**Kick-off: brushless motorized conveyor roller, 24 V**

Our conveyor builders want zones that start only when a box arrives. They need a driven roller that drops in among their 50 mm idlers and turns up to nine of them by belt. We expect 50,000 a year. It is a middle-priced product: cost counts, but a roller that fails stops a line.

**Fits into**
- Tube diameter 50 mm, with at least 230 mm of carrying face.
- Side plates 2 to 6 mm thick, inner faces 302 mm apart. One has a hexagonal hole, 11.3 to 11.8 mm across flats; the other has a round hole for an M8 screw.
- The idlers' belts are ribbed, profile PJ (ISO 9982). Our pulley must match theirs: 43 mm over the ribs, nine grooves, the middle one 18 mm from the plate with the round hole.
- The existing driver card feeds three phases at 24 V DC in six steps. It reads three Hall signals and a temperature sensor, and cuts out at 105 °C. Its nine-pole round plug is 10 mm across and must reach 250 mm from the plate with the hexagonal hole.

**Must do**
- Surface speed settable from 10 to 55 m/min, both directions, without jerking at the slow end.
- Pull at the tube surface: 40 N continuously, 100 N when starting.
- Carry 55 kg standing anywhere on the tube, with 250 N of sideways belt pull.
- Start and stop with every box, all day, with boxes bumping into it.
- Weigh no more than 2.6 kg, as one fitter changes it from below.

**Surroundings**
- 0 to 40 °C, dust and splashes to IP54.
- People pick beside it all shift, so it must run quietly.
- No lubrication in service. A worn roller may be exchanged whole.

# The design

**What the numbers ask for**

At a radius of 25 mm, 40 N is 1.0 N m and 100 N is 2.5 N m. I size the gears, cushions and press fits for 2.8 N m, or 112 N. A surface speed of 55 m/min on a 50 mm tube is 350 rpm. The goods weigh 540 N and may stand over either end. They and the 250 N of belt pull should reach the side plates without passing through the gears. For a margin, I rate the tube at 640 N and the pulley at 300 N.

**Why there are gears, and why two stages**

The motor I can fit gives about 0.04 N m an ampere from a 30 mm stator stack. Without gears, the same current would need a stack 12.6 times as long, about 380 mm, and the plates are only 302 mm apart.

One planetary stage of that ratio also fails. With a ring of 32.2 mm pitch diameter, the sun would be 32.2 / 11.64 = 2.8 mm across, thinner than the 5 mm rotor shaft. Two equal stages with 18, 14 and 46 teeth give (1 + 46/18)² = 12.64. At about 5,000 rpm the tube then runs at 5,000 / 12.64 × π × 0.05 = 62 m/min.

**The tube carries, the gearmotor only turns it**

The tube runs on its own bearings: a 6002 in the end cap, two more under the belt grooves, and a 6001 further in. The gearmotor hangs inside, in a 45 mm housing that clears the 47.2 mm bore by 1.1 mm all round.

I could key the output shaft rigidly into the tube. The output bearings would then fight the tube bearings over any misalignment, and every bump would reach the teeth. Instead, an eight-lobed HNBR cushion sits at each end of the gearmotor. The front one drives the tube. The rear one passes the reaction to the fixed shaft. Each lobe pushes with 2.8 / (8 × 0.01625) = 22 N. The front cushion has 1 mm of end play, so that the gearmotor isn't clamped lengthwise.

**Holding both ends square to the plates**

The hexagonal shaft is C45 steel, 11.1 mm across flats, bored 7 mm for the cable and threaded M12 x 1.25 over its corners. At 10 N m its nut clamps with 10 / (0.2 × 0.012) = 4.2 kN. A 14.6 mm shoulder round a 12 mm hole then stays closed up to 4.2 × (14.6² + 12²) / (8 × 14.6) = 13 N m. With all the goods at the very end of the tube, just outside the bearing, this carries 560 N at 16 mm, or 9.0 N m.

At the pulley end, an M8 screw pulls the stub shaft against the plate. With the goods at that end of the tube, the bearing pair carries about 510 N at 20 mm, or 10.2 N m. The belts add 250 N × 18 mm = 4.5 N m at right angles, so 11.1 N m in all. At 10 N m the screw clamps with 6.2 kN, which keeps the 13 mm face closed to about 14 N m. At 6 N m it would not. Friction can also take 30% off either clamp, leaving 10 N m here and 9 at the hexagon, so the fitting sheet must ask for more than 10 at both ends, as far as threads and plates prove to allow. The stub's 13 mm hexagon has 5.5 mm between pulley and plate for a flat spanner.

**A motor that turns slowly without jerking**

The stator has six wound teeth and the magnet four poles, with a 0.5 mm air gap. Slot mouths are 2 mm wide, enough for needle winding. Two shallow notches in each tooth face counter the cogging they cause. I estimate 0.011 N m remains, still to be measured.

The NdFeB magnet is 37 mm long for a 30 mm core. The extra 7 mm reaches toward three Hall latches, which stand clear of the end turns. Three legs on the rear shield stand in notches of the stator's end insulator, so the latches are timed without adjustment. A thermistor on the same board serves the card's cut-out.

**Quiet teeth first, strong teeth second**

At 2.8 N m each second-stage pin carries 2,800 / (4 × 11.2) = 62 N, and each first-stage pin 18 N. The fast, lightly loaded first planets are glass-filled nylon, to keep the noise down. The second planets are sintered steel, whose hardening isn't in the model yet. Both stages run in one C45 ring gear. The output shaft has a 5 mm pilot that centres the second sun.

**Processes for 50,000 a year**

- End cap, rear mount, front shield, gear cover, tube driver and pulley are die-cast A380 with turned seats. They need draft and even walls, hence the ribbed pockets in four of them. Together they hold about 110 cm³. In zinc they would add some 0.4 kg and break the weight limit.
- Tube and housing are drawn steel tube, bored in steps and zinc-plated.
- Suns, carriers, second planets and hubs are pressed and sintered, which suits outlines that run straight along the axis.
- Rear shield and insulators are moulded in PBT-GF30, first planets and cages in PA6-GF30.
- Shafts are turned C45. The stator core is stamped and interlocked.

Bearings, pins, circlips, washers, screws, nut, crimp ring and plug are bought.

**Closing a roller that nobody can see into**

1. Build the motor on the bench: wound stator, sensor board, rear shield and rotor.
2. Press the front shield into the housing, put the motor in whole, and bond on the first sun.
3. Press in the ring gear and add the greased first stage.
4. Close with the second stage, output shaft and gear cover. The cover grips only over its last 7 mm, when 3.7 mm of the second sun is already in mesh.
5. Add the drive hub and front cushion. Crimp the stop ring on the cable and press in the rear mount.
6. Thread the cable through the fixed shaft, which already carries bearing, end cap, hub and cushion. Push this unit home and slide the rubber sleeve into the shaft.
7. Press the driver into the tube and slide the tube over. Only the last 9 mm onto the end cap are pressed, and by then the cushion is 4 mm into its socket.
8. Press in the pulley unit. Fit plug, washer and nut, and test.

**Check against the brief**

- Tube 50 mm, carrying face 230 mm: met, with 266 mm including the flanges.
- Plates 302 mm apart, hexagonal hole, M8: sizes met. Neither shaft is sprung, so a thick plate with a tight hole has to be loosened to take the roller. This stays open: ask the conveyor builders whether one fitter can do that from below; if not, a shaft must be sprung.
- Pulley: met, 43 mm, nine grooves at 2.34 mm, the middle one 18.1 mm from the plate.
- Card, plug and 250 mm reach: met, with 300 mm of cable and a 10 mm plug that passes the plate and the nut.
- 10 to 55 m/min: 62 m/min by calculation. Top speed under load and smoothness at 10 are to be tested in both directions.
- 40 N continuous: to be tested. 2.3 A gives 2.3 × 0.04 × 12.64 / 0.025 = 47 N before losses. I estimate the housing nears 100 °C in 40 °C air, close to the cut-out. Before release, I must work out the losses and how hot the board and the tube people touch get; past 105 °C at the board, the stack must grow. The drag of nine idlers isn't known yet and must be asked for.
- 100 N starting: to be tested. It takes 2.5 / 12.64 / 0.04 = 4.9 A in a phase before losses, and the plug is rated at 5 A. Losses take it past that, so the plug needs a confirmed short-time rating or stronger pins. Starts must stay short.
- 55 kg and 250 N: met by calculation for the tube, which sees 540 × 266 / 4 / 2,526 mm³ = 14 MPa. Both clamps need the higher torque first.
- Starts, stops and bumps all day: to be tested. Hot and oversize, I expect the front cushion to bulge 0.8 mm into its 1 mm gap. That leaves 0.2 mm for the length tolerances, which are still to be added up.
- 2.6 kg: met, at about 2.3 kg.
- 0 to 40 °C: to be tested with the continuous pull.
- IP54: to be tested. It rests on contact-sealed bearings, a 0.3 mm gap round the fixed shaft and the cable sleeve.
- Noise: to be tested.
- No lubrication: greased for life, with the life still to be tested.
- Cost: not costed.

Shorting the windings slows the roller, but nothing holds it at rest, so it does not suit a slope.

design.py (build123d, millimetres) builds the pieces and their assembly, and ends with product, the parts list, where each made piece names the folder of its shop programs. Its other words: bodies: what moves as one, the first standing still; joins: how the copies of a body hold; joints: a tree, each at 0 in the pose drawn; after: joints that move first; flexible: thin and springy; couples: gears, screws, belts and cables; cables: drawn only; order: each copy with the way it comes from, and how far; show: about six seconds of the product at work; stands: false if it is held, hung or bolted down; mounted: what a wall, door or bench holds; along: threaded on before the wire is fixed; planet: wheels on a carrier; part_of: the larger machine; in_place: wound, tied or threaded where it sits; carries: the load of its use; yearly: how many are made in a year; spec: the ratings, loads, sizes and flows of such a product; harnesses: wires and cables with their ends, holds and runs, cut to length; tolerances: datums, sizes and fits that matter, by piece. Part 1 of 2:

FILE: design.py
"""Brushless motorized conveyor roller, 50 mm, 24 V, with two planetary stages and a ribbed pulley.

Each piece has its z along the roller, from the cable end toward the pulley; a size that ends in _X is a place along the tube.
"""
import math

from build123d import *


# Fits
PRESS = 0.06  # interference of the large turned seats, which are held to IT7
STEP = 0.15  # between two seats in line: the inner piece or band passes the outer seat freely
LEAD, EDGE, RAMP = 0.5, 0.2, 5  # lead-in chamfer; the same at a narrow ledge; degrees of a cone between two seats
GLUE = 0.05  # play of a bonded seat
DRAFT, CAST_R = 1.5, 0.7
RIBS, RIB_W = 8, 2.5  # in the cored die castings

# Bought parts
BIG_BEARING = BIG_ID, BIG_OD, BIG_W = 15, 32, 9  # ISO 15, 6002
MID_BEARING = MID_ID, MID_OD, MID_W = 12, 28, 8  # ISO 15, 6001
SMALL_BEARING = SMALL_ID, SMALL_OD, SMALL_W = 5, 16, 5  # ISO 15, 625
BIG_SEAT, MID_SEAT = BIG_OD - 0.025, MID_OD - 0.02  # the tight half of N7, which still grips in warm aluminium
CLOSING = 0.015  # left for a seat that closes when its casting is pressed home
CAP_SEAT, COVER_SEAT = BIG_SEAT + CLOSING, MID_SEAT + CLOSING
SMALL_SEAT = SMALL_OD + 0.02  # both rotor bearings slide in, and the wave washer holds them
BIG_JOURNAL, MID_JOURNAL, SMALL_JOURNAL = (d + 0.005 for d in (BIG_ID, MID_ID, SMALL_ID))  # about k6
CLIPS = {MID_ID: (11.5, 3.3, 1.8), BIG_ID: (14.3, 3.6, 2.2)}  # DIN 471: groove, lug, back
CLIP_T, CLIP_SLOT = 1, 1.1
WAVE_OD, WAVE_ID, WAVE_T, WAVE_H = 15.6, 12.8, 0.2, 0.9  # 1.9 high when free
SHIM_ID, SHIM_OD, SHIM_T = 15, 21, 0.5  # DIN 988
PIN_D, PIN1_L, PIN2_L = 3, 18, 24  # ISO 8734, pressed down to the anvil that the carrier lies on
PIN_SEAT = PIN_D - 0.01  # a light grip on m6, as sintered steel stretches little
SCREW_D, SCREW_PITCH, SCREW_L = 8, 1.25, 16  # ISO 4762 M8
TAPPING_D, TAPPING_L = 2.2, 8
NUT_AF, NUT_L = 18, 6  # ISO 4035 M12 x 1.25, tightened to 10 N m
WASHER_ID, WASHER_OD, WASHER_T = 13, 24, 2.5  # ISO 7089

# Tube and end cap
TUBE_D, TUBE_WALL, TUBE_L = 50, 1.4, 260
TUBE_SEAT = 47.9
INNER_SEAT = TUBE_SEAT - STEP  # of the driver, and of the cap's inner band
CAP_L, CAP_FLANGE, FLANGE_R = 21, 2.5, 1.5
CAP_STROKE = 9  # both bands grip over this last way only: the driving cushion is in its socket by then
CAP_BOSS_D, CAP_BOSS_L, CAP_LIP = 33, 5, 3
CAP_HOLE, CAP_RELIEF = 15.6, 28  # dust gap round the shaft, room for the circlip
CAP_POCKETS = 36, 43.5, 11.5  # inside, outside, depth
CAP_FACE_POCKETS = 36, 43.5, 9

# Fixed shaft
AXLE_AF, AXLE_CORNERS, AXLE_L = 11.1, 12, 17  # 7/16 inch conveyor hexagon
AXLE_PITCH, AXLE_THREAD_L = 1.25, 11.5  # ISO 261 M12 x 1.25 over its corners
AXLE_TIP_D, AXLE_TIP_ANGLE = 9, 30  # leads it into the frame
STAND_OFF, FRAME_T = 1.5, 2  # the nut clamps a frame of 2 to 6 on the shoulder, clear of the turning cap
AXLE_END_X, SHOULDER_X = -CAP_BOSS_L - AXLE_L, -CAP_BOSS_L - STAND_OFF
WASHER_X = SHOULDER_X - FRAME_T - WASHER_T
AXLE_BORE, AXLE_COLLAR_D, AXLE_COLLAR_L = 7, 17.5, 1
AXLE_KEY_AF, AXLE_KEY_CORNERS = 13, 14.6
END_BEARING_X = 5
CABLE_D, CABLE_L = 5.2, 300
PLUG_D, PLUG_L, PLUG_BOOT, PLUG_MOUTH = 10, 32, 10, (8, 6)  # passes the frame's hole and the nut
PLUG_AT = -135, 0, PLUG_D / 2
CRIMP_D, CRIMP_BORE, CRIMP_L = 9, 4.8, 5  # ring on the jacket: a pull on the cable seats it on the shaft's inner end
SLEEVE_HEAD, SLEEVE_L, SLEEVE_SQUEEZE = 2, 6, 0.25  # its wall is squeezed by 22%
BARB_D, BARB_L = 8, 2  # on the sleeve, in a groove of the bore

# Cushions, their hubs and their sockets
LOBES, LOBE_D, LOBE_ROOT, LOBE_W, LOBE_RADII, CUSHION_L = 8, 38, 27, 8, (2.5, 0.8), 15
LOBE_SQUEEZE, FLANK_SQUEEZE = 0.5, 0.2  # on the diameter, and on the width of a lobe
CROWN_R, ROOT_RELIEF = LOBE_W / 2, 0.8  # the rubber leaves the socket's corners and ridges free
END_PLAY = 1  # behind the driving cushion: the motor unit is never clamped lengthwise
STAR_D, STAR_ROOT, STAR_W, STAR_L = 28, 22, 3, 14
DRUM_D, DRUM_L = 31, 8
NOSE_AF, NOSE_CORNERS, NOSE_L = 18, 20, 16
KEY_PLAY = 0.1
WEB = 3
MOUNT_D, MOUNT_HOLE, MOUNT_BORE = 44.5, 16, 37.5
MOUNT_SPIGOT = 13.3  # seats on the rear shield and clamps it; the shoulder stays just clear of the housing
DRIVER_SOCKET, DRIVER_L, DRIVER_HOLE, DRIVER_SKIRT_D = 14, 23, 23, 47
DRIVER_POCKETS = 28, 42.5, DRIVER_L - DRIVER_SOCKET - WEB
REAR_HUB_X = END_BEARING_X + BIG_W + AXLE_COLLAR_L
MOUNT_X = REAR_HUB_X + DRUM_L
CRIMP_X = MOUNT_X + STAR_L
DRIVE_HUB_X = 197
DRIVER_X = DRIVE_HUB_X + CUSHION_L + END_PLAY - DRIVER_SOCKET

# Motor housing
HOUSING_X, HOUSING_L, HOUSING_D, HOUSING_WALL = 46, 146, 45, 2.5
MOUTH_SEAT, CORE_SEAT, SHIELD_SEAT = 42.5, 41.5, 41  # stepped bore

# Rear shield and sensor board
SHIELD_X, SHIELD_L, SHIELD_WALL, SHIELD_BAND, SHIELD_PRESS = 59, 6, 2, 3, 0.1
SHIELD_BOSS_D = 20.6
WINDOW_ID, WINDOW_OD, WINDOW_ANGLE = 23, 36.5, 124  # for the wires
POST_D, POST_PILOT, POST_CIRCLE, POST_BACK = 5, 1.8, 33, 2
LEGS, LEG_FROM, LEG_T, LEG_W, LEG_ANGLE = 3, 18.4, 2, 4, 30  # stand in notches of the stator, and time the sensors
BOARD_X, BOARD_T, BOARD_ID, BOARD_OD, BOARD_HOLE = 68, 1.6, 21.5, 36, 2.6
TABS, TAB_D, TAB_W = 6, 40, 7
HALL_HEIGHT = 10.5  # the latches stand on their legs, near the end of the magnet and clear of the end turns
PAD_CIRCLE, LEAD_CIRCLE, PAD_STEP = 27, 33, 11  # solder pads of cable and winding, degrees apart

# Stator and rotor
CORE_X, CORE_L, CORE_BORE = 87, 30, 20
SLOTS, SLOT_OD, SLOT_ID, SLOT_MOUTH, TOOTH_W = 6, 35.5, 22.6, 2, 6
NOTCH_D, NOTCH_DEPTH, NOTCH_ANGLE = 2, 0.8, 10  # two in each tooth's face cancel most of the mouths' cogging
INSULATOR_T, INSULATOR_D, INSULATOR_RIM, INSULATOR_LAP = 1.5, 41.1, 3, 0.3  # leads the core into its seat
GATE_FLAT = 0.6  # on the insulator's rim: keeps the gate's stub off the housing
PEGS, PEG_D, PEG_L, PEG_CIRCLE = 3, 1.6, 2, 38.8  # in notches of the core, clear of the flux
COIL_BUILD, COIL_GAP, COIL_FROM, COIL_OD = 4.5, 1, 11.8, 34.6
COIL_TURNS, COIL_WIRE, PHASE_AMPS = 26, 0.65, 2.3  # 0.04 N m an ampere: about 5000 rpm at 24 V and rated load
LINK_ID, LINK_L = 31, 1.5  # bundle of the links between coils, with the star point
MAGNET_X, MAGNET_L, MAGNET_D, MAGNET_BORE = 80, 37, 19, 10
MAGNET_GLUE = 0.15  # a tough, hot-cured bond, thick enough for the shaft to grow in the brittle ring
ROTOR_COLLAR_D, ROTOR_COLLAR_L = 13, 1.5  # the magnet's stop
ROTOR_X, ROTOR_SHOULDER_D, FRONT_BEARING_X = 69, 8, 121
FRONT_BOSS_D, FRONT_HOLE, FRONT_WALL, FRONT_RIM, FRONT_BORE = 19.8, 12, 3, 7, 37
SHIM_SPIGOT_D, SHIM_SPIGOT_L = 14, 2  # keeps the thrust washer in the middle
FRONT_STEP_D = 39.5  # passes the housing's shoulder

# Gearbox: (1 + 46 / 18) squared = 12.64 to 1
MODULE, SUN, PLANET, RING, PLANETS = 0.7, 18, 14, 46, 4  # greased for life
PRESSURE_ANGLE, THINNING = 20, 0.05  # each tooth gives half of the backlash
RING_ADDENDUM = 0.65  # modules: short, to clear the planets' roots
ORBIT = MODULE * (SUN + PLANET) / 2
STAGE_RATIO = SUN / (SUN + RING)
GEARBOX_X = 129
RING_X, RING_L = 132.5, 42
SUN_X, SUN1_L, SUN2_L, SUN_FLAT = 131.5, 8, 14.5, 2  # the first sun is bonded, and driven by the flat
PLANET1_L, PLANET2_L, PLANET1_BORE, PLANET2_BORE, PLANET_PLAY = 7.5, 11, 3.15, 3.03, 0.2
GATE_R, GATE_POCKET_D, GATE_POCKET_DEPTH = 3, 1.6, 0.3  # sunk gate of the moulded planets
CARRIER_D, CARRIER1_X, CARRIER1_L, CARRIER2_X, CARRIER2_L = 30, 140.5, 8, 163.5, 10.5
FLUTE_W, FLUTE_DEPTH = 5, 0.8
CAGE_PLATE, CAGE_WALL, CAGE_CLEAR, CAGE_EYE, CAGE_SLIT = 2.2, 1.8, 12.2, 16, (1.2, 4)
CAGE_HOLE = 2.94, 3.2  # flats and corners: the pin crushes the flats
CAGE_PAD_D, CAGE_PAD = 4.8, 0.4  # the planets run on these pads, inside their gates
PILOT_D, PILOT_L, PILOT_PLAY = 5, 13, 0.06  # centres the second sun before its teeth meet the planets
OUTPUT_AF, OUTPUT_CORNERS, OUTPUT_COLLAR_D, KEY_PRESS = 9.5, 10.8, 15, 0.02
OUTPUT_BEARING_X = 175.5
COVER_L, COVER_FLANGE, COVER_HOLE = 17, 4, 25
COVER_STROKE = 7  # both bands grip over this last way only: the second stage is in mesh by then
COVER_POCKETS = 31, 39, 13

# Pulley end
PULLEY_D, PULLEY_L, PULLEY_FLANGE, PULLEY_SPIGOT = 43, 30, 3.5, 21
GROOVES, GROOVE_PITCH, GROOVE_ANGLE, RIB_TIP_R = 9, 2.34, 40, 0.2  # ISO 9982, profile PJ
GROOVE_FIRST, GROOVE_DEPTH, GROOVE_ROOT = 8, 2.1, 0.5
PULLEY_LIP, PULLEY_HOLE, PULLEY_RECESS_D, PULLEY_RECESS = 5.5, 22, 27, 0.4
DIMPLE_D, DIMPLE_DEPTH, DIMPLE_CIRCLE, DIMPLE_ANGLE = 2, 1.2, 36, 31
PULLEY_POCKETS = 24, 43, 22
SPACER_BORE, SPACER_NOSE_D, SPACER_NOSE_L = 25, 31.7, 12  # the pulley does not squeeze the inboard bearing
SPACER_TAIL_L = 5  # nor does the sleeve widen the seat of the pair
STUB_X, STUB_L, STUB_NOSE_D, STUB_COLLAR_D, STUB_COLLAR_L = 236, 59.5, 14.5, 20, 2.5
STUB_AF = 13  # a flat spanner 5 thick (DIN 894) goes between pulley and frame
STUB_THREAD_L, STUB_DRILL_D, STUB_DRILL_L = 18, 6.8, 22
INBOARD_X = TUBE_L - PULLEY_SPIGOT
PAIR_X = TUBE_L + PULLEY_L - PULLEY_LIP - 2 * BIG_W

CUT, KEEP = Mode.SUBTRACT, Mode.INTERSECT
FROM_AXIS = (Align.MIN, Align.CENTER)


def rod(d, start, end, draft=0, mode=Mode.ADD):
    """A round length of the piece in hand; with draft it narrows from start to end."""
    end_r = d / 2 - abs(end - start) * math.tan(math.radians(draft))
    with BuildSketch(Plane.XZ) as half:
        Polygon((0, start), (d / 2, start), (end_r, end), (0, end), align=None)
    revolve(half.sketch, mode=mode)


def hexagon(flats, corners, start, end, mode=Mode.ADD):
    with BuildSketch(Plane.XY.offset(start)) as outline:
        RegularPolygon(flats / 2, 6, major_radius=False)
        Circle(corners / 2, mode=KEEP)
    extrude(outline.sketch, end - start, mode=mode)


def rims(body, *places):
    """The round edges at each (diameter, z)."""
    return [edge for edge in body.edges().filter_by(GeomType.CIRCLE) for d, z in places
            if abs(2 * edge.radius - d) < 0.01 and (edge.arc_center - (0, 0, z)).length < 0.01]


def clip_groove(d, start):
    rod(d + 1, start, start + CLIP_SLOT, mode=CUT)
    rod(CLIPS[d][0], start, start + CLIP_SLOT)


def die_core(outline, depth, angle=DRAFT):
    """A drafted room with a filleted floor."""
    with BuildPart() as core:
        extrude(outline, depth)
        draft(core.faces().filter_by(Plane.XY, reverse=True), Plane.XY, angle)
        fillet(core.edges().group_by(Axis.Z)[-1], CAST_R)
    return core.part


def pockets(inside, outside, depth, mouth, way):
    """The cored rooms between the ribs of a die casting."""
    with BuildSketch() as outline:
        Circle(outside / 2)
        Circle(inside / 2, mode=CUT)
        with PolarLocations(0, RIBS):
            Rectangle(outside, RIB_W, align=FROM_AXIS, mode=CUT)
        fillet(outline.vertices(), 1.4)
    with BuildPart() as cores:
        with Locations(Plane((0, 0, mouth), (1, 0, 0), (0, 0, way))), PolarLocations(0, RIBS):
            add(die_core(outline.faces()[0], depth))
    return cores.part


def star(tip, root, width, tip_r, root_r):
    with BuildSketch() as outline:
        Circle(root / 2)
        with PolarLocations(0, LOBES):
            Rectangle(tip, width, align=FROM_AXIS)
        Circle(tip / 2, mode=KEEP)
        for d, r in ((tip, tip_r), (root, root_r)):
            fillet([v for v in outline.vertices() if abs(math.hypot(v.X, v.Y) - d / 2) < 0.01 and abs(v.Y) > 0.01], r)
    return outline.sketch


def teeth(count, addendum=1, dedendum=1.25, thinning=THINNING):
    """An involute spur outline, with a tooth on +x."""
    pitch = MODULE * count / 2
    base = pitch * math.cos(math.radians(PRESSURE_ANGLE))
    root, tip = pitch - dedendum * MODULE, pitch + addendum * MODULE
    foot = max(base, root)

    def involute(r):
        angle = math.acos(base / max(r, base))
        return math.tan(angle) - angle

    def flank(r, tooth, side):
        half = (math.pi * MODULE / 2 - thinning) / (2 * pitch) + involute(pitch) - involute(r)
        angle = 2 * math.pi * tooth / count + side * half
        return r * math.cos(angle), r * math.sin(angle)

    with BuildSketch() as outline:
        with BuildLine():
            for n in range(count):
                for side in (-1, 1):
                    ThreePointArc([flank(r, n, side) for r in (foot, (foot + tip) / 2, tip)])
                    if root < foot:
                        Line(flank(root, n, side), flank(foot, n, side))
                RadiusArc(flank(tip, n, -1), flank(tip, n, 1), -tip)
                RadiusArc(flank(root, n, 1), flank(root, n + 1, -1), -root)
        make_face()
    return outline.sketch


LOBED = star(LOBE_D, LOBE_ROOT, LOBE_W, *LOBE_RADII)
SPLINED = star(STAR_D, STAR_ROOT, STAR_W, 1, 0.8)
RING_TEETH = teeth(RING, 1.25, RING_ADDENDUM, -THINNING).rotate(Axis.Z, 180 / RING)


def make_tube():
    with BuildPart() as tube:
        rod(TUBE_D, 0, TUBE_L)
        rod(TUBE_D - 2 * TUBE_WALL, 0, TUBE_L, mode=CUT)
        rod(INNER_SEAT, 0, CAP_L + 1, mode=CUT)
        rod(TUBE_SEAT, 0, CAP_L - CAP_STROKE, mode=CUT)
        rod(TUBE_SEAT, CAP_L - CAP_STROKE, CAP_L, RAMP, CUT)
        rod(INNER_SEAT, DRIVER_X, TUBE_L, mode=CUT)
        rod(TUBE_SEAT, DRIVER_X + DRIVER_L, TUBE_L, mode=CUT)
        rod(TUBE_SEAT, DRIVER_X + DRIVER_L, DRIVER_X, RAMP, CUT)
        chamfer(rims(tube, *[(d, z) for d in (TUBE_D, TUBE_SEAT) for z in (0, TUBE_L)]), 0.3)
    return tube.part


def make_end_cap():
    with BuildPart() as cap:
        rod(INNER_SEAT + PRESS, 0, CAP_L)
        rod(TUBE_SEAT + PRESS, 0, CAP_STROKE)
        rod(TUBE_SEAT + PRESS, CAP_STROKE, CAP_L, RAMP)
        rod(TUBE_D, -CAP_FLANGE, 0)
        rod(CAP_BOSS_D, -CAP_BOSS_L, 0)
        rod(CAP_SEAT, END_BEARING_X, CAP_L, mode=CUT)
        rod(CAP_RELIEF, CAP_LIP - CAP_BOSS_L, END_BEARING_X, -2 * DRAFT, CUT)
        fillet(rims(cap, (CAP_RELIEF, CAP_LIP - CAP_BOSS_L)), CAST_R)
        rod(CAP_HOLE, -CAP_BOSS_L, 0, mode=CUT)
        fillet(rims(cap, (TUBE_D, -CAP_FLANGE)), FLANGE_R)
        chamfer(rims(cap, (INNER_SEAT + PRESS, CAP_L), (CAP_SEAT, CAP_L), (CAP_BOSS_D, -CAP_BOSS_L)), LEAD)
        add(pockets(*CAP_POCKETS, CAP_L, -1), mode=CUT)
        add(pockets(*CAP_FACE_POCKETS, -CAP_FLANGE, 1), mode=CUT)
    return cap.part


def make_fixed_shaft():
    start, end = AXLE_END_X, CRIMP_X
    with BuildPart() as shaft:
        hexagon(AXLE_AF, AXLE_CORNERS, start, SHOULDER_X)
        rod(AXLE_TIP_D, start, SHOULDER_X, -AXLE_TIP_ANGLE, KEEP)
        rod(BIG_JOURNAL, SHOULDER_X, REAR_HUB_X)
        rod(AXLE_COLLAR_D, REAR_HUB_X - AXLE_COLLAR_L, REAR_HUB_X)
        hexagon(AXLE_KEY_AF - KEY_PLAY, AXLE_KEY_CORNERS - KEY_PLAY, REAR_HUB_X, end)
        clip_groove(BIG_ID, END_BEARING_X - CLIP_SLOT)
        rod(AXLE_BORE, start, end, mode=CUT)
        rod(BARB_D, start + SLEEVE_L - BARB_L, start + SLEEVE_L, mode=CUT)
        chamfer(rims(shaft, (AXLE_BORE, start), (AXLE_BORE, end)), LEAD)
        chamfer(rims(shaft, (BIG_JOURNAL, SHOULDER_X)), EDGE)
    return shaft.part


def make_cable_sleeve():
    with BuildPart() as sleeve:
        rod(AXLE_TIP_D, 0, -SLEEVE_HEAD, 20)
        rod(AXLE_BORE + SLEEVE_SQUEEZE, 0, SLEEVE_L - BARB_L)
        rod(BARB_D, SLEEVE_L - BARB_L, SLEEVE_L, 20)
        rod(CABLE_D - SLEEVE_SQUEEZE, -SLEEVE_HEAD, SLEEVE_L, mode=CUT)
    return sleeve.part


def make_cushion():
    with BuildPart() as cushion:  # its socket squeezes the crowns, which bulge into its corners
        add(die_core(star(LOBE_D + LOBE_SQUEEZE, LOBE_ROOT - ROOT_RELIEF, LOBE_W + FLANK_SQUEEZE, CROWN_R, LOBE_RADII[1]), CUSHION_L))
        extrude(SPLINED, CUSHION_L, mode=CUT)
    return cushion.part


def make_rear_hub():
    with BuildPart() as hub:
        rod(DRUM_D, -DRUM_L, 0)
        extrude(SPLINED, STAR_L)
        hexagon(AXLE_KEY_AF, AXLE_KEY_CORNERS, -DRUM_L, STAR_L, CUT)
    return hub.part


def make_drive_hub():
    with BuildPart() as hub:
        extrude(SPLINED, STAR_L)
        hexagon(NOSE_AF, NOSE_CORNERS, STAR_L, STAR_L + NOSE_L)
        hexagon(OUTPUT_AF, OUTPUT_CORNERS, 0, STAR_L + NOSE_L, CUT)
    return hub.part


def make_rear_mount():
    end = SHIELD_X - MOUNT_X
    shoulder = end - MOUNT_SPIGOT
    with BuildPart() as mount:
        rod(MOUNT_D, 0, shoulder)
        rod(MOUTH_SEAT + PRESS, shoulder, end)
        chamfer(rims(mount, (MOUNT_D, 0), (MOUTH_SEAT + PRESS, end)), LEAD)
        add(die_core(LOBED, CUSHION_L), mode=CUT)
        rod(MOUNT_BORE, end, CUSHION_L + WEB, DRAFT, CUT)
        rod(MOUNT_HOLE, CUSHION_L, CUSHION_L + WEB, 2 * DRAFT, CUT)
        fillet(mount.edges().filter_by(GeomType.CIRCLE).filter_by_position(Axis.Z, CUSHION_L + 1, shoulder - 1).sort_by(SortBy.RADIUS)[-1], CAST_R)
    return mount.part


def make_tube_driver():
    with BuildPart() as driver:
        rod(INNER_SEAT + PRESS, 0, DRIVER_SOCKET + WEB)
        rod(DRIVER_SKIRT_D, DRIVER_SOCKET, DRIVER_L)
        chamfer(rims(driver, (INNER_SEAT + PRESS, 0)), STEP)  # its face stops on the tube's ledge
        add(die_core(LOBED, DRIVER_SOCKET), mode=CUT)
        chamfer(driver.faces().sort_by(Axis.Z)[0].inner_wires()[0].edges(), LEAD)
        rod(DRIVER_HOLE, DRIVER_SOCKET, DRIVER_L, 2 * DRAFT, CUT)
        add(pockets(*DRIVER_POCKETS, DRIVER_L, -1), mode=CUT)
    return driver.part


def make_motor_housing():
    ledge, cone, ring = (x - HOUSING_X for x in (SHIELD_X + SHIELD_L, FRONT_BEARING_X, RING_X))
    band = HOUSING_L - COVER_L + COVER_STROKE
    with BuildPart() as housing:
        rod(HOUSING_D, 0, HOUSING_L)
        rod(HOUSING_D - 2 * HOUSING_WALL, 0, HOUSING_L, mode=CUT)
        for d, end in ((MOUTH_SEAT, ledge), (CORE_SEAT, cone), (SHIELD_SEAT, GEARBOX_X - FRONT_WALL - HOUSING_X)):
            rod(d, 0, end, mode=CUT)
        rod(CORE_SEAT, cone, cone + FRONT_RIM, 3 * RAMP, CUT)  # leads the front shield in
        for d, start in ((CORE_SEAT, ring), (MOUTH_SEAT - STEP, ring + RING_L), (MOUTH_SEAT, band)):
            rod(d, start, HOUSING_L, mode=CUT)
        rod(MOUTH_SEAT, band, ring + RING_L, RAMP, CUT)
        chamfer(rims(housing, (MOUTH_SEAT, 0), (MOUTH_SEAT, HOUSING_L)), LEAD)
        chamfer(rims(housing, (CORE_SEAT, ledge), (CORE_SEAT, ring + RING_L)), EDGE)
    return housing.part


def make_rear_shield():
    plate, board, bearing = SHIELD_L - SHIELD_WALL, BOARD_X - SHIELD_X, ROTOR_X - SHIELD_X
    recess = bearing - WAVE_H - SHIELD_WALL
    with BuildPart() as shield:
        rod(MOUTH_SEAT + SHIELD_PRESS, SHIELD_L - SHIELD_BAND, SHIELD_L)
        rod(MOUTH_SEAT - LEAD, SHIELD_L - SHIELD_BAND, 0, DRAFT)
        rod(SHIELD_BOSS_D, SHIELD_L, bearing + SMALL_W, DRAFT)
        rod(MOUTH_SEAT - 2 * SHIELD_WALL, plate, 0, -DRAFT, CUT)
        rod(SMALL_OD, recess, plate, -DRAFT, CUT)
        fillet(rims(shield, (MOUTH_SEAT - 2 * SHIELD_WALL, plate), (SMALL_OD, recess), (SHIELD_BOSS_D, SHIELD_L)), 0.5)
        rod(SMALL_SEAT, bearing - WAVE_H, bearing + SMALL_W, mode=CUT)
        chamfer(rims(shield, (SMALL_SEAT, bearing + SMALL_W)), LEAD)
        with BuildSketch(Plane.XY.offset(SHIELD_L)):
            with PolarLocations(POST_CIRCLE / 2, 2):
                Circle(POST_D / 2)
        extrude(amount=board - SHIELD_L, taper=DRAFT)
        with BuildSketch(Plane.XY.offset(plate)):
            with PolarLocations(POST_CIRCLE / 2, 2):
                Circle((POST_D + 1) / 2)
        extrude(amount=-POST_BACK, taper=DRAFT)
        with PolarLocations(POST_CIRCLE / 2, 2):
            Hole(POST_PILOT / 2)
        with BuildSketch(Plane.XY.offset(plate)) as window:
            reach = WINDOW_OD * math.tan(math.radians(WINDOW_ANGLE / 2))
            Polygon((0, 0), (-reach, -WINDOW_OD), (reach, -WINDOW_OD), align=None)
            Circle(WINDOW_OD / 2, mode=KEEP)
            Circle(WINDOW_ID / 2, mode=CUT)
            fillet(window.vertices(), 1.5)
        extrude(amount=SHIELD_WALL, taper=2 * DRAFT, mode=CUT)
        with BuildSketch(Plane.XY.offset(SHIELD_L)):
            with PolarLocations(LEG_FROM, LEGS, -LEG_ANGLE):
                Rectangle(LEG_T, LEG_W, align=FROM_AXIS)
        extrude(amount=CORE_X - INSULATOR_T - SHIELD_X - SHIELD_L, taper=0.6)
    return shield.part


def make_sensor_board():
    with BuildPart() as board:
        with BuildSketch() as outline:
            Circle(BOARD_OD / 2)
            with PolarLocations(0, TABS):
                Rectangle(TAB_D, TAB_W, align=FROM_AXIS)
            Circle(TAB_D / 2, mode=KEEP)
            fillet([v for v in outline.vertices() if abs(v.Y) > 0.01], 0.8)
            Circle(BOARD_ID / 2, mode=CUT)
            with PolarLocations(POST_CIRCLE / 2, 2):
                Circle(BOARD_HOLE / 2, mode=CUT)
        extrude(amount=BOARD_T)
    return board.part


def lamination(outside, lap=0):
    """The stator's outline; the insulators lap over the edges of its slots."""
    with BuildSketch() as outline:
        Circle(outside / 2)
        Circle(SLOT_OD / 2 - lap, mode=CUT)
        RegularPolygon(SLOT_ID / 2 + lap, SLOTS, major_radius=False, rotation=180 / SLOTS)
        with PolarLocations(0, SLOTS):
            Rectangle(SLOT_OD / 2, TOOTH_W + 2 * lap, align=FROM_AXIS)
        Circle(CORE_BORE / 2 + lap, mode=CUT)
        with PolarLocations(SLOT_ID / 2, SLOTS, 180 / SLOTS):
            Rectangle(TOOTH_W, SLOT_MOUTH, mode=CUT)
    return outline.sketch


def make_stator_core():
    with BuildPart() as core:
        extrude(lamination(CORE_SEAT - GLUE), CORE_L)
        with BuildSketch():
            with PolarLocations(CORE_SEAT / 2, SLOTS):
                SlotCenterToCenter(CORE_SEAT - PEG_CIRCLE, PEG_D)
            for angle in (-NOTCH_ANGLE, NOTCH_ANGLE):
                with PolarLocations((CORE_BORE - NOTCH_D) / 2 + NOTCH_DEPTH, SLOTS, angle):
                    Circle(NOTCH_D / 2)
        extrude(amount=CORE_L, mode=CUT)
    return core.part


def make_end_insulator():
    outline = lamination(INSULATOR_D, INSULATOR_LAP)
    with BuildPart() as insulator:
        extrude(outline, INSULATOR_T + INSULATOR_RIM)
        chamfer(rims(insulator, (INSULATOR_D, INSULATOR_T + INSULATOR_RIM)), LEAD)
        split(bisect_by=Plane.YZ.offset(INSULATOR_D / 2 - GATE_FLAT), keep=Keep.BOTTOM)
        with BuildSketch(Plane.XY.offset(INSULATOR_T)):  # the bed of the end turns, and the notches for the shield's legs
            Circle(SLOT_OD / 2 - INSULATOR_LAP)
            Circle(SLOT_ID / 2 + INSULATOR_LAP, mode=CUT)
            with PolarLocations(LEG_FROM, LEGS, LEG_ANGLE):
                Rectangle(3 * LEG_T, LEG_W)
        extrude(amount=INSULATOR_RIM, mode=CUT)
        with BuildSketch():
            with PolarLocations(PEG_CIRCLE / 2, PEGS, 180):
                Circle(PEG_D / 2 - KEY_PLAY)
        extrude(amount=-PEG_L, taper=DRAFT)
    return insulator.part


def make_winding():
    """Six coils; opposite coils are in series, and the three phases are joined in a star."""
    eye_w, eye_l = TOOTH_W + 2 * INSULATOR_LAP, CORE_L + 2 * INSULATOR_T
    end = eye_l / 2 + COIL_BUILD
    half = math.pi / SLOTS
    with BuildPart() as coil:
        with BuildSketch(Plane.YZ.offset(COIL_FROM)):
            RectangleRounded(eye_w + 2 * COIL_BUILD, 2 * end, COIL_BUILD)
            Rectangle(eye_w, eye_l, mode=CUT)
        extrude(amount=COIL_OD / 2)
        with BuildSketch():  # its share of the two slots
            with Locations((COIL_GAP / 2 / math.sin(half), 0)):
                Polygon((0, 0), (COIL_OD, -COIL_OD * math.tan(half)), (COIL_OD, COIL_OD * math.tan(half)), align=None)
            Circle(COIL_OD / 2, mode=KEEP)
        extrude(amount=eye_l, both=True, mode=KEEP)
    with BuildPart() as winding:
        rod(COIL_OD - COIL_WIRE, -end - LINK_L, -end + LINK_L)
        Hole(LINK_ID / 2)
        with PolarLocations(0, SLOTS):
            add(coil.part)
    return winding.part


def make_rotor_shaft(unground=0):
    magnet, sun, journal = MAGNET_X - ROTOR_X, SUN_X - ROTOR_X, SMALL_JOURNAL + unground
    with BuildPart() as shaft:
        rod(journal, 0, sun + SUN1_L)
        rod(ROTOR_SHOULDER_D, SMALL_W, FRONT_BEARING_X - ROTOR_X)
        rod(MAGNET_BORE - MAGNET_GLUE + unground, magnet, magnet + MAGNET_L)
        rod(ROTOR_COLLAR_D, magnet + MAGNET_L, magnet + MAGNET_L + ROTOR_COLLAR_L)
        chamfer(rims(shaft, (journal, 0), (journal, sun + SUN1_L)), 0.4 + unground / 2)
        with BuildSketch(Plane.XY.offset(sun)):
            with Locations((0, SUN_FLAT + SMALL_ID / 2)):
                Rectangle(SMALL_ID, SMALL_ID)
        extrude(amount=SUN1_L, mode=CUT)
    return shaft.part


def make_rotor_magnet(unground=0):
    with BuildPart() as magnet:  # four poles
        rod(MAGNET_D + unground, 0, MAGNET_L)
        rod(MAGNET_BORE - unground, 0, MAGNET_L, mode=CUT)
        chamfer(magnet.edges().filter_by(GeomType.CIRCLE), LEAD + unground / 2)
    return magnet.part


def make_front_shield():
    mouth = FRONT_BEARING_X - GEARBOX_X - LEAD
    with BuildPart() as shield:
        rod(SHIELD_SEAT + PRESS, -FRONT_RIM, -FRONT_WALL)
        rod(FRONT_STEP_D, -FRONT_WALL, 0)
        rod(SHIM_SPIGOT_D, 0, SHIM_SPIGOT_L, DRAFT)
        fillet(rims(shield, (SHIM_SPIGOT_D, 0)), 0.5)
        rod(FRONT_BORE, -FRONT_WALL, -FRONT_RIM, -2 * DRAFT, CUT)
        rod(FRONT_BOSS_D, -FRONT_WALL, mouth, DRAFT)
        fillet(rims(shield, (FRONT_BORE, -FRONT_WALL), (FRONT_BOSS_D, -FRONT_WALL)), CAST_R)
        rod(SMALL_SEAT, mouth, mouth + LEAD + SMALL_W, mode=CUT)
        rod(FRONT_HOLE, mouth, SHIM_SPIGOT_L, 2 * DRAFT, CUT)
        chamfer(rims(shield, (SMALL_SEAT, mouth)), LEAD)
        chamfer(rims(shield, (SHIELD_SEAT + PRESS, -FRONT_WALL)), EDGE)
    return shield.part


def make_ring_gear():
    with BuildPart() as ring:
        rod(CORE_SEAT + PRESS, 0, RING_L)
        chamfer(ring.edges().filter_by(GeomType.CIRCLE), 0.3)
        extrude(RING_TEETH, RING_L, mode=CUT)
    return ring.part


def make_sun_gear():
    with BuildPart() as sun:
        extrude(teeth(SUN), SUN1_L)
        with BuildSketch():
            Circle((SMALL_ID + GLUE) / 2)
            with Locations((0, SUN_FLAT + (SMALL_ID + GLUE) / 2)):
                Rectangle(SMALL_ID, SMALL_ID, mode=CUT)
        extrude(amount=SUN1_L, mode=CUT)
    return sun.part


def make_first_planet():
    with BuildPart() as planet:
        extrude(teeth(PLANET), PLANET1_L)
        Hole(PLANET1_BORE / 2)
        with Locations((GATE_R, 0, 0)):
            Hole(GATE_POCKET_D / 2, GATE_POCKET_DEPTH)
    return planet.part


def make_second_planet():
    with BuildPart() as planet:
        extrude(teeth(PLANET), PLANET2_L)
        Hole(PLANET2_BORE / 2)
    return planet.part


def carrier_outline():
    with BuildSketch() as outline:
        Circle(CARRIER_D / 2)
        with PolarLocations(CARRIER_D / 2 - FLUTE_DEPTH, PLANETS, 180 / PLANETS):
            RectangleRounded(FLUTE_W, FLUTE_W, LEAD, align=FROM_AXIS, mode=CUT)
        with PolarLocations(ORBIT, PLANETS):
            Circle(PIN_SEAT / 2, mode=CUT)
    return outline.sketch


def make_first_carrier():
    with BuildPart() as carrier:
        extrude(carrier_outline(), CARRIER1_L)
        extrude(teeth(SUN), CARRIER1_L + SUN2_L)
        Hole(PILOT_D / 2)
    return carrier.part


def make_second_carrier():
    with BuildPart() as carrier:
        extrude(carrier_outline(), CARRIER2_L)
        hexagon(OUTPUT_AF, OUTPUT_CORNERS, 0, CARRIER2_L, CUT)
    return carrier.part


def cage(planet_l):
    """Four pillars stand on the carrier at z = 0, and a plate pressed on the pins' free ends keeps the planets in place."""
    room = planet_l + 2 * PLANET_PLAY + CAGE_PAD
    with BuildPart() as hole:
        hexagon(*CAGE_HOLE, -room - CAGE_PLATE, 0)
    with BuildPart() as body:
        rod(CARRIER_D, -room, -room - CAGE_PLATE)
        Hole(CAGE_EYE / 2)
        with BuildSketch(Plane.XY.offset(-room)):
            with PolarLocations(ORBIT, PLANETS):
                Circle(CAGE_PAD_D / 2)
        extrude(amount=CAGE_PAD)
        with PolarLocations(ORBIT, PLANETS):
            add(hole.part, mode=CUT)
        with BuildSketch(Plane.XY.offset(-room)):
            Circle(CARRIER_D / 2)
            Circle(CARRIER_D / 2 - CAGE_WALL, mode=CUT)
            with PolarLocations(ORBIT, PLANETS):
                Circle(CAGE_CLEAR / 2, mode=CUT)
        extrude(amount=room, taper=1)
        with BuildSketch():
            with PolarLocations(CARRIER_D / 2, PLANETS, 180 / PLANETS):
                Rectangle(3 * CAGE_WALL, CAGE_SLIT[0])
        extrude(amount=-CAGE_SLIT[1], taper=1, mode=CUT)
    return body.part


def make_first_cage():
    return cage(PLANET1_L)


def make_second_cage():
    return cage(PLANET2_L)


def make_output_shaft():
    bearing, hub = OUTPUT_BEARING_X - CARRIER2_X, DRIVE_HUB_X - CARRIER2_X
    with BuildPart() as shaft:
        hexagon(OUTPUT_AF + KEY_PRESS, OUTPUT_CORNERS + KEY_PRESS, 0, CARRIER2_L)
        rod(OUTPUT_AF - LEAD, 0, CARRIER2_L, -30, KEEP)  # leads it into the carrier
        rod(PILOT_D - PILOT_PLAY, -PILOT_L, 0)
        rod(OUTPUT_COLLAR_D, CARRIER2_L, bearing)
        rod(MID_JOURNAL, bearing, hub)
        hexagon(OUTPUT_AF - KEY_PLAY, OUTPUT_CORNERS - KEY_PLAY, hub, hub + STAR_L + NOSE_L)
        clip_groove(MID_ID, bearing + 2 * MID_W)
        chamfer(rims(shaft, (PILOT_D - PILOT_PLAY, -PILOT_L)), 2 * LEAD)
        chamfer(rims(shaft, (MID_JOURNAL, hub)), 0.3)
    return shaft.part


def make_gear_cover():
    with BuildPart() as cover:
        rod(MOUTH_SEAT - STEP + PRESS, -COVER_L, 0)
        rod(MOUTH_SEAT + PRESS, -COVER_STROKE, 0)
        rod(MOUTH_SEAT + PRESS, -COVER_STROKE, -COVER_L, RAMP)
        rod(MOUNT_D, 0, COVER_FLANGE)
        rod(COVER_SEAT, -COVER_L, OUTPUT_BEARING_X + 2 * MID_W - HOUSING_X - HOUSING_L, mode=CUT)
        Hole(COVER_HOLE / 2)
        fillet(rims(cover, (MOUNT_D, COVER_FLANGE)), FLANGE_R)
        chamfer(rims(cover, (MOUTH_SEAT - STEP + PRESS, -COVER_L), (COVER_SEAT, -COVER_L)), 0.3)
        add(pockets(*COVER_POCKETS, -COVER_L, 1), mode=CUT)
    return cover.part


def make_pulley():
    groove_top = GROOVE_ROOT + 2 * GROOVE_DEPTH * math.tan(math.radians(GROOVE_ANGLE / 2))
    grooves = [GROOVE_FIRST + n * GROOVE_PITCH for n in range(GROOVES)]
    with BuildPart() as pulley:
        rod(TUBE_SEAT + PRESS, -PULLEY_SPIGOT, 0)
        rod(TUBE_D, 0, PULLEY_FLANGE)
        rod(PULLEY_D, 0, PULLEY_L)
        rod(BIG_SEAT, -PULLEY_SPIGOT, PULLEY_L - PULLEY_LIP, mode=CUT)
        rod(PULLEY_RECESS_D, PULLEY_L, PULLEY_L - PULLEY_RECESS, 45, CUT)
        Hole(PULLEY_HOLE / 2)
        fillet(rims(pulley, (TUBE_D, PULLEY_FLANGE), (PULLEY_D, PULLEY_FLANGE)), FLANGE_R)
        chamfer(rims(pulley, (TUBE_SEAT + PRESS, -PULLEY_SPIGOT), (BIG_SEAT, -PULLEY_SPIGOT)), LEAD)
        fillet(rims(pulley, (PULLEY_D, PULLEY_L)), 1)
        with BuildSketch(Plane.XZ):
            with Locations([(PULLEY_D / 2, z) for z in grooves]):
                Polygon((0, -groove_top / 2), (0, groove_top / 2), (-GROOVE_DEPTH, GROOVE_ROOT / 2), (-GROOVE_DEPTH, -GROOVE_ROOT / 2), align=None)
        revolve(mode=CUT)
        fillet(rims(pulley, *[(PULLEY_D, z + side * groove_top / 2) for z in grooves for side in (-1, 1)]), RIB_TIP_R)
        add(pockets(*PULLEY_POCKETS, -PULLEY_SPIGOT, 1), mode=CUT)
        with Locations((0, 0, PULLEY_L)), PolarLocations(DIMPLE_CIRCLE / 2, 2, DIMPLE_ANGLE):
            Hole(DIMPLE_D / 2, DIMPLE_DEPTH)
    return pulley.part


def make_bearing_sleeve():
    length = PAIR_X - INBOARD_X
    with BuildPart() as sleeve:
        rod(SPACER_NOSE_D, 0, length)
        rod(BIG_SEAT + PRESS, SPACER_NOSE_L, 0, RAMP)
        rod(BIG_SEAT + PRESS, SPACER_NOSE_L, length - SPACER_TAIL_L)
        rod(BIG_SEAT + PRESS, length - SPACER_TAIL_L, length, RAMP)
        rod(MID_SEAT, 0, MID_W + LEAD, mode=CUT)  # the shaft alone sets this bearing's place
        Hole(SPACER_BORE / 2)
        chamfer(rims(sleeve, (MID_SEAT, 0), (SPACER_NOSE_D, length)), LEAD)
    return sleeve.part


def make_stub_shaft():
    inboard, pair = INBOARD_X - STUB_X, PAIR_X - STUB_X
    collar = pair + 2 * BIG_W
    with BuildPart() as shaft:
        rod(STUB_NOSE_D, collar, STUB_L)
        chamfer(rims(shaft, (STUB_NOSE_D, STUB_L)), LEAD)
        hexagon(STUB_AF, STUB_COLLAR_D, collar, STUB_L, KEEP)
        rod(MID_JOURNAL, 0, inboard + MID_W)
        rod(BIG_JOURNAL, inboard + MID_W, collar)
        rod(STUB_COLLAR_D, collar, collar + STUB_COLLAR_L)
        clip_groove(MID_ID, inboard - CLIP_SLOT)
        clip_groove(BIG_ID, pair - CLIP_SLOT)
        rod(STUB_DRILL_D, STUB_L - STUB_DRILL_L, STUB_L, mode=CUT)
        rod(SCREW_D, STUB_L - STUB_THREAD_L, STUB_L, mode=CUT)  # ISO 261 M8
        chamfer(rims(shaft, (MID_JOURNAL, 0), (BIG_JOURNAL, inboard + MID_W)), LEAD)
    return shaft.part


def make_inner_ring(bore, outside, width):
    with BuildPart() as ring:
        rod(bore + 0.32 * (outside - bore), 0, width)
        Hole(bore / 2)
        with Locations((0, 0, width / 2)):
            Torus((bore + outside) / 4, 0.14 * (outside - bore) + 0.02, mode=CUT)
    return ring.part


def make_outer_ring(bore, outside, width):
    with BuildPart() as ring:  # balls and seals are one with it
        rod(outside, 0, width)
        chamfer(ring.edges().filter_by(GeomType.CIRCLE), 0.3)
        Hole((bore + 0.32 * (outside - bore) + 0.5) / 2)
        with Locations((0, 0, width / 2)):
            Torus((bore + outside) / 4, 0.14 * (outside - bore))
    return ring.part


def make_circlip(d, gap=3.3, lug_w=3.4, hole=1.7):
    groove, lug, back = CLIPS[d]
    inner, across = groove / 2, (gap + lug_w) / 2
    down = math.sqrt((inner + lug - hole) ** 2 - across**2)
    with BuildPart() as ring:
        with BuildSketch():
            with Locations((0, 0.2 * back)):
                Circle(inner + 0.8 * back)
            with Locations((-across, -0.6 * inner), (across, -0.6 * inner)):
                Rectangle(lug_w, inner + lug, align=(Align.CENTER, Align.MAX))
            Circle(inner + lug, mode=KEEP)
            Circle(inner, mode=CUT)
            Rectangle(gap, d, align=(Align.CENTER, Align.MAX), mode=CUT)
            with Locations((-across, -down), (across, -down)):
                Circle(hole / 2, mode=CUT)
        extrude(amount=CLIP_T)
    return ring.part


def make_wave_washer():
    rise, turns = (WAVE_H - WAVE_T) / 2, [math.radians(a) for a in range(0, 360, 10)]
    edges = [Edge.make_spline([(d / 2 * math.cos(a), d / 2 * math.sin(a), rise + rise * math.cos(3 * a)) for a in turns], periodic=True)
             for d in (WAVE_ID, WAVE_OD)]
    with BuildPart() as washer:
        extrude(Face.make_surface_from_curves(*edges), WAVE_T, dir=(0, 0, 1))
    return washer.part


def make_plain_ring(bore, outside, length):
    with BuildPart() as ring:
        rod(outside, 0, length)
        Hole(bore / 2)
    return ring.part


def make_axle_nut():
    with BuildPart() as nut:
        hexagon(NUT_AF, WASHER_OD, 0, NUT_L)
        rod(NUT_AF - 1, 0, NUT_L, -60, KEEP)
        rod(NUT_AF - 1, NUT_L, 0, -60, KEEP)
        Hole(AXLE_CORNERS / 2)
    return nut.part


def make_pin(length):
    with BuildPart() as pin:
        rod(PIN_D, 0, length)
        chamfer(pin.edges().filter_by(GeomType.CIRCLE), 0.2)
    return pin.part


def make_end_screw(head_d=13, head_l=8, key=6):
    with BuildPart() as screw:
        rod(SCREW_D, -SCREW_L, 0)
        rod(head_d, 0, head_l)
        chamfer(rims(screw, (SCREW_D, -SCREW_L), (head_d, head_l)), 0.7)
        hexagon(key, head_d, 0.45 * head_l, head_l, CUT)
    return screw.part


def make_board_screw(head_d=4.2, head_l=1.8, point=1.8):
    with BuildPart() as screw:
        rod(TAPPING_D, point - TAPPING_L, 0)
        rod(TAPPING_D, point - TAPPING_L, -TAPPING_L, 25)
        rod(head_d, 0, head_l)
        fillet(rims(screw, (head_d, head_l)), 0.8)
        with Locations((0, 0, head_l)), PolarLocations(0, 2, angular_range=180):
            Box(TAPPING_D, 0.5, head_l, mode=CUT)
    return screw.part


def make_plug():
    mouth, depth = PLUG_MOUTH
    with BuildPart() as plug:  # without its pins
        rod(PLUG_D, PLUG_BOOT, 0, 8)
        rod(PLUG_D, PLUG_BOOT, PLUG_L)
        rod(mouth, PLUG_L - depth, PLUG_L, mode=CUT)
        chamfer(rims(plug, (PLUG_D, PLUG_L)), LEAD)
    return plug.part


def spot(x, radius=0, angle=0):
    """A point of the roller, by its place along the axis and round it."""
    return [x, radius * math.cos(math.radians(angle)), TUBE_D / 2 + radius * math.sin(math.radians(angle))]


def at(x, turn=0, radius=0, angle=0):
    return Pos(*spot(x, radius, angle)) * Plane.YZ.location * Rot(Z=turn)


def copies(name, count):
    return [f"{name}-{n + 1}" for n in range(count)]

PLANET_ANGLES = range(0, 360, 360 // PLANETS)
PLANET1_X, PLANET2_X = CARRIER1_X - PLANET_PLAY - PLANET1_L, CARRIER2_X - PLANET_PLAY - PLANET2_L
BIG_PLACES = END_BEARING_X, PAIR_X, PAIR_X + BIG_W
MID_PLACES = OUTPUT_BEARING_X, OUTPUT_BEARING_X + MID_W, INBOARD_X
SMALL_PLACES = ROTOR_X, FRONT_BEARING_X

if __name__ == "__main__":
    cushion, insulator, washer = make_cushion(), make_end_insulator(), make_plain_ring(SHIM_ID, SHIM_OD, SHIM_T)
    planet1, planet2 = make_first_planet(), make_second_planet()
    assembly = Compound(children=[
        at(0) * make_tube(),  # Tube-1
        at(0) * make_end_cap(),  # End cap-1
        at(0) * make_fixed_shaft(),  # Fixed shaft-1
        at(AXLE_END_X) * make_cable_sleeve(),  # Cable sleeve-1
        at(CRIMP_X) * make_plain_ring(CRIMP_BORE, CRIMP_D, CRIMP_L),  # Crimp ring-1
        at(WASHER_X) * make_plain_ring(WASHER_ID, WASHER_OD, WASHER_T),  # Axle washer-1
        at(WASHER_X - NUT_L) * make_axle_nut(),  # Axle nut, thread lock-1
        Pos(*PLUG_AT) * Plane.YZ.location * make_plug(),  # Plug-1
        at(MOUNT_X) * make_rear_hub(),  # Rear hub-1
        *[at(x) * cushion for x in (MOUNT_X, DRIVE_HUB_X)],  # Cushion
        at(MOUNT_X) * make_rear_mount(),  # Rear mount-1
        at(HOUSING_X) * make_motor_housing(),  # Motor housing-1
        at(SHIELD_X) * make_rear_shield(),  # Rear shield-1
        at(BOARD_X) * make_sensor_board(),  # Sensor board-1
        *[at(BOARD_X + BOARD_T, 0, POST_CIRCLE / 2, a) * make_board_screw() for a in (0, 180)],  # Board screw
        at(CORE_X) * make_stator_core(),  # Stator core-1
        at(CORE_X) * Rot(X=180) * insulator,  # End insulator-1
        at(CORE_X + CORE_L) * insulator,  # End insulator-2
        at(CORE_X + CORE_L / 2) * make_winding(),  # Winding-1
        at(ROTOR_X) * make_rotor_shaft(),  # Rotor shaft-1
        at(MAGNET_X) * make_rotor_magnet(),  # Rotor magnet-1
        at(ROTOR_X - WAVE_H) * make_wave_washer(),  # Wave washer-1
        at(GEARBOX_X) * make_front_shield(),  # Front shield-1
        at(RING_X) * make_ring_gear(),  # Ring gear-1
        at(SUN_X) * make_sun_gear(),  # Sun gear-1
        *[at(x) * washer for x in (GEARBOX_X, CARRIER1_X + CARRIER1_L)],  # Thrust washer
        at(CARRIER1_X) * make_first_carrier(),  # First carrier-1
        at(CARRIER1_X) * make_first_cage(),  # First cage-1
        *[at(PLANET1_X, 180 / PLANET, ORBIT, a) * planet1 for a in PLANET_ANGLES],  # First planet
        *[at(CARRIER1_X + CARRIER1_L - PIN1_L, 0, ORBIT, a) * make_pin(PIN1_L) for a in PLANET_ANGLES],  # First pin
        at(CARRIER2_X) * make_second_carrier(),  # Second carrier-1
        at(CARRIER2_X) * make_second_cage(),  # Second cage-1
        *[at(PLANET2_X, 180 / PLANET, ORBIT, a) * planet2 for a in PLANET_ANGLES],  # Second planet
        *[at(CARRIER2_X + CARRIER2_L - PIN2_L, 0, ORBIT, a) * make_pin(PIN2_L) for a in PLANET_ANGLES],  # Second pin
        at(CARRIER2_X) * make_output_shaft(),  # Output shaft-1
        at(HOUSING_X + HOUSING_L) * make_gear_cover(),  # Gear cover-1
        at(DRIVE_HUB_X) * make_drive_hub(),  # Drive hub-1
        at(DRIVER_X) * make_tube_driver(),  # Tube driver-1
        at(TUBE_L) * make_pulley(),  # Pulley-1
        at(INBOARD_X) * make_bearing_sleeve(),  # Bearing sleeve-1
        at(STUB_X, -45) * make_stub_shaft(),  # Stub shaft-1
        at(STUB_X + STUB_L) * make_end_screw(),  # End screw, thread lock-1
        *[at(x) * make_inner_ring(*BIG_BEARING) for x in BIG_PLACES],  # Inner ring 6002
        *[at(x) * make_outer_ring(*BIG_BEARING) for x in BIG_PLACES],  # Outer ring 6002
        *[at(x) * make_inner_ring(*MID_BEARING) for x in MID_PLACES],  # Inner ring 6001
        *[at(x) * make_outer_ring(*MID_BEARING) for x in MID_PLACES],  # Outer ring 6001
        *[at(x) * make_inner_ring(*SMALL_BEARING) for x in SMALL_PLACES],  # Inner ring 625
        *[at(x) * make_outer_ring(*SMALL_BEARING) for x in SMALL_PLACES],  # Outer ring 625
        *[at(x - CLIP_T) * make_circlip(BIG_ID) for x in (END_BEARING_X, PAIR_X)],  # Circlip 15
        *[at(x) * make_circlip(MID_ID) for x in (OUTPUT_BEARING_X + 2 * MID_W, INBOARD_X - CLIP_T)],  # Circlip 12
    ])

ALONG, BACK = [1, 0, 0], [-1, 0, 0]
MADE = {
    "Tube": ("mild steel S235", "zinc steel"),
    "End cap": ("aluminium A380", "aluminium"),
    "Fixed shaft": ("steel C45", "blackened steel"),
    "Cable sleeve": ("rubber NBR", "black rubber"),
    "Rear hub": ("sintered steel", "steel"),
    "Cushion": ("rubber HNBR", "black rubber"),  # like the first planets, it bears the 105 C at which the card cuts out
    "Rear mount": ("aluminium A380", "aluminium"),
    "Motor housing": ("mild steel S235", "zinc steel"),
    "Rear shield": ("PBT-GF30 V0", "black plastic"),
    "Sensor board": ("FR4", "green plastic"),
    "Stator core": ("electrical steel M400-50A", "steel"),
    "End insulator": ("PBT-GF30 V0", "black plastic"),
    "Winding": ("copper winding", "copper"),
    "Rotor shaft": ("steel C45", "steel"),
    "Rotor magnet": ("magnet NdFeB", "grey epoxy"),  # grade N35SH, for 150 C
    "Front shield": ("aluminium A380", "aluminium"),
    "Ring gear": ("steel C45", "steel"),
    "Sun gear": ("sintered steel", "steel"),
    "First planet": ("PA6-GF30", "#e4dcc4 plastic"),
    "First carrier": ("sintered steel", "steel"),
    "First cage": ("PA6-GF30", "#e4dcc4 plastic"),
    "Second planet": ("sintered steel", "steel"),
    "Second carrier": ("sintered steel", "steel"),
    "Second cage": ("PA6-GF30", "#e4dcc4 plastic"),
    "Output shaft": ("steel C45", "steel"),
    "Gear cover": ("aluminium A380", "aluminium"),
    "Drive hub": ("sintered steel", "blackened steel"),
    "Tube driver": ("aluminium A380", "aluminium"),
    "Pulley": ("aluminium A380", "aluminium"),
    "Bearing sleeve": ("aluminium 6061-T6", "aluminium"),
    "Stub shaft": ("steel C45", "blackened steel"),
}


def bearing(size, n):
    return f"Inner ring {size}-{n}", f"Outer ring {size}-{n}"


def put(way, travel, *names):
    return {"put": list(names), "from": way, "travel": travel}


def group(name, first, *steps):
    return {"group": name, "steps": [{"put": [first]}, *steps]}


def held(*seats):
    """Each (band, diameter, z) is a fit that the drawing holds about its drawn size."""
    return {"features": [{"at": [0, 0, z], "d": d, "size": band} for band, d, z in seats]}


def stage(name):
    """Pins, planets and cage go onto a carrier."""
    return [put(BACK, 25, *copies(f"{name} pin", PLANETS)), put(BACK, 20, *copies(f"{name} planet", PLANETS)), put(BACK, 20, f"{name} cage-1")]


EACH_PLANET = [(f"{name} planet-{n + 1}", carrier, spot(x, ORBIT, angle))
               for name, carrier, x in (("First", "carrier", PLANET1_X + PLANET1_L / 2), ("Second", "roller", PLANET2_X + PLANET2_L / 2))
               for n, angle in enumerate(PLANET_ANGLES)]

LINK_X = CORE_X - INSULATOR_T - COIL_BUILD - LINK_L
PHASES = "U", "V", "W"
COLOURS = {"+5V": "red", "HALL3": "violet", "GND": "black", "U": "brown", "V": "orange", "W": "yellow", "TEMP": "white", "HALL2": "blue", "HALL1": "green"}
CORES = [(str(pin), net, colour, *(("0.34 mm2", PHASE_AMPS) if net in PHASES else ("0.08 mm2", 0.02))) for pin, (net, colour) in enumerate(COLOURS.items(), 1)]

product = {
    "name": "Brushless motorized conveyor roller",
    "yearly": 50000,
    "part_of": "roller conveyor",
    "stands": False,
    "mounted": ["Fixed shaft-1", "Stub shaft-1"],
    "pieces": {
        **{name: {"folder": name.lower().replace(" ", "_"), "material": material, "finish": finish} for name, (material, finish) in MADE.items()},
        # 6001 and 6002 have contact seals, and C4 clearance, as both their rings are tight
        **{f"{ring} ring {size}": {"bought": f"BEARING {size}", "finish": f"steel, {suffix}"}
           for ring in ("Inner", "Outer") for size, suffix in ((6002, "2RS C4"), (6001, "2RS C4"), (625, "2Z C3"))},
        **{f"Circlip {d}": {"bought": f"shaft circlip DIN 471 {d} x 1, groove {CLIPS[d][0]} x 1.1", "material": "spring steel",
                            "finish": "blackened spring steel", "grams": grams, "flexible": True} for d, grams in ((MID_ID, 0.5), (BIG_ID, 0.7))},
        **{f"{name} pin": {"bought": f"hardened dowel pin 3 m6 x {length}, steel, ISO 8734", "material": "hardened steel, 60 HRC",
                           "finish": "ground steel", "grams": grams} for name, length, grams in (("First", PIN1_L, 0.9), ("Second", PIN2_L, 1.1))},
        "Wave washer": {"bought": "wave spring washer for bearing 625, 15.6 x 12.8 x 0.2, 20 N", "material": "spring steel",
                        "finish": "bright steel", "grams": 0.1, "flexible": True},
        "Thrust washer": {"bought": "shim ring 15 x 21 x 0.5, steel, DIN 988", "material": "steel strip, cold rolled", "finish": "steel", "grams": 0.7},
        "End screw, thread lock": {"bought": "ISO4762 M8x16", "finish": "zinc steel"},  # in use a frame 2 to 6 thick lies under its head
        "Axle nut, thread lock": {"bought": "ISO4035 M12x1.25", "finish": "zinc steel"},
        "Axle washer": {"bought": "ISO7089 M12", "finish": "zinc steel"},
        "Crimp ring": {"bought": "aluminium stop sleeve 9 x 5, crimped on the cable", "material": "aluminium", "finish": "aluminium", "grams": 0.6},
        "Plug": {"bought": "round push-pull motor plug, 9 crimp pins, 5 A, 10 across, IP65", "material": "PA6", "finish": "black plastic", "grams": 4},
        "Board screw": {"bought": "TAPPING 2.2x8"},
    },
    "bodies": {
        "frame": ["Fixed shaft-1"],
        # The cushions twist a little under load, and the thrust washers float between their faces
        "roller": ["Tube-1", "End cap-1", "Pulley-1", "Bearing sleeve-1", "Tube driver-1", "Cushion-2", "Drive hub-1", "Output shaft-1",
                   "Second carrier-1", "Second cage-1", *copies("Second pin", PLANETS), *copies("Outer ring 6002", 3),
                   "Outer ring 6001-3", *copies("Inner ring 6001", 2), "Circlip 12-1"],
        "rotor": ["Rotor shaft-1", "Rotor magnet-1", "Sun gear-1", *copies("Inner ring 625", 2)],
        "carrier": ["First carrier-1", "First cage-1", *copies("First pin", PLANETS), "Thrust washer-2"],
        **{name.lower(): [name] for name, _, _ in EACH_PLANET},
    },
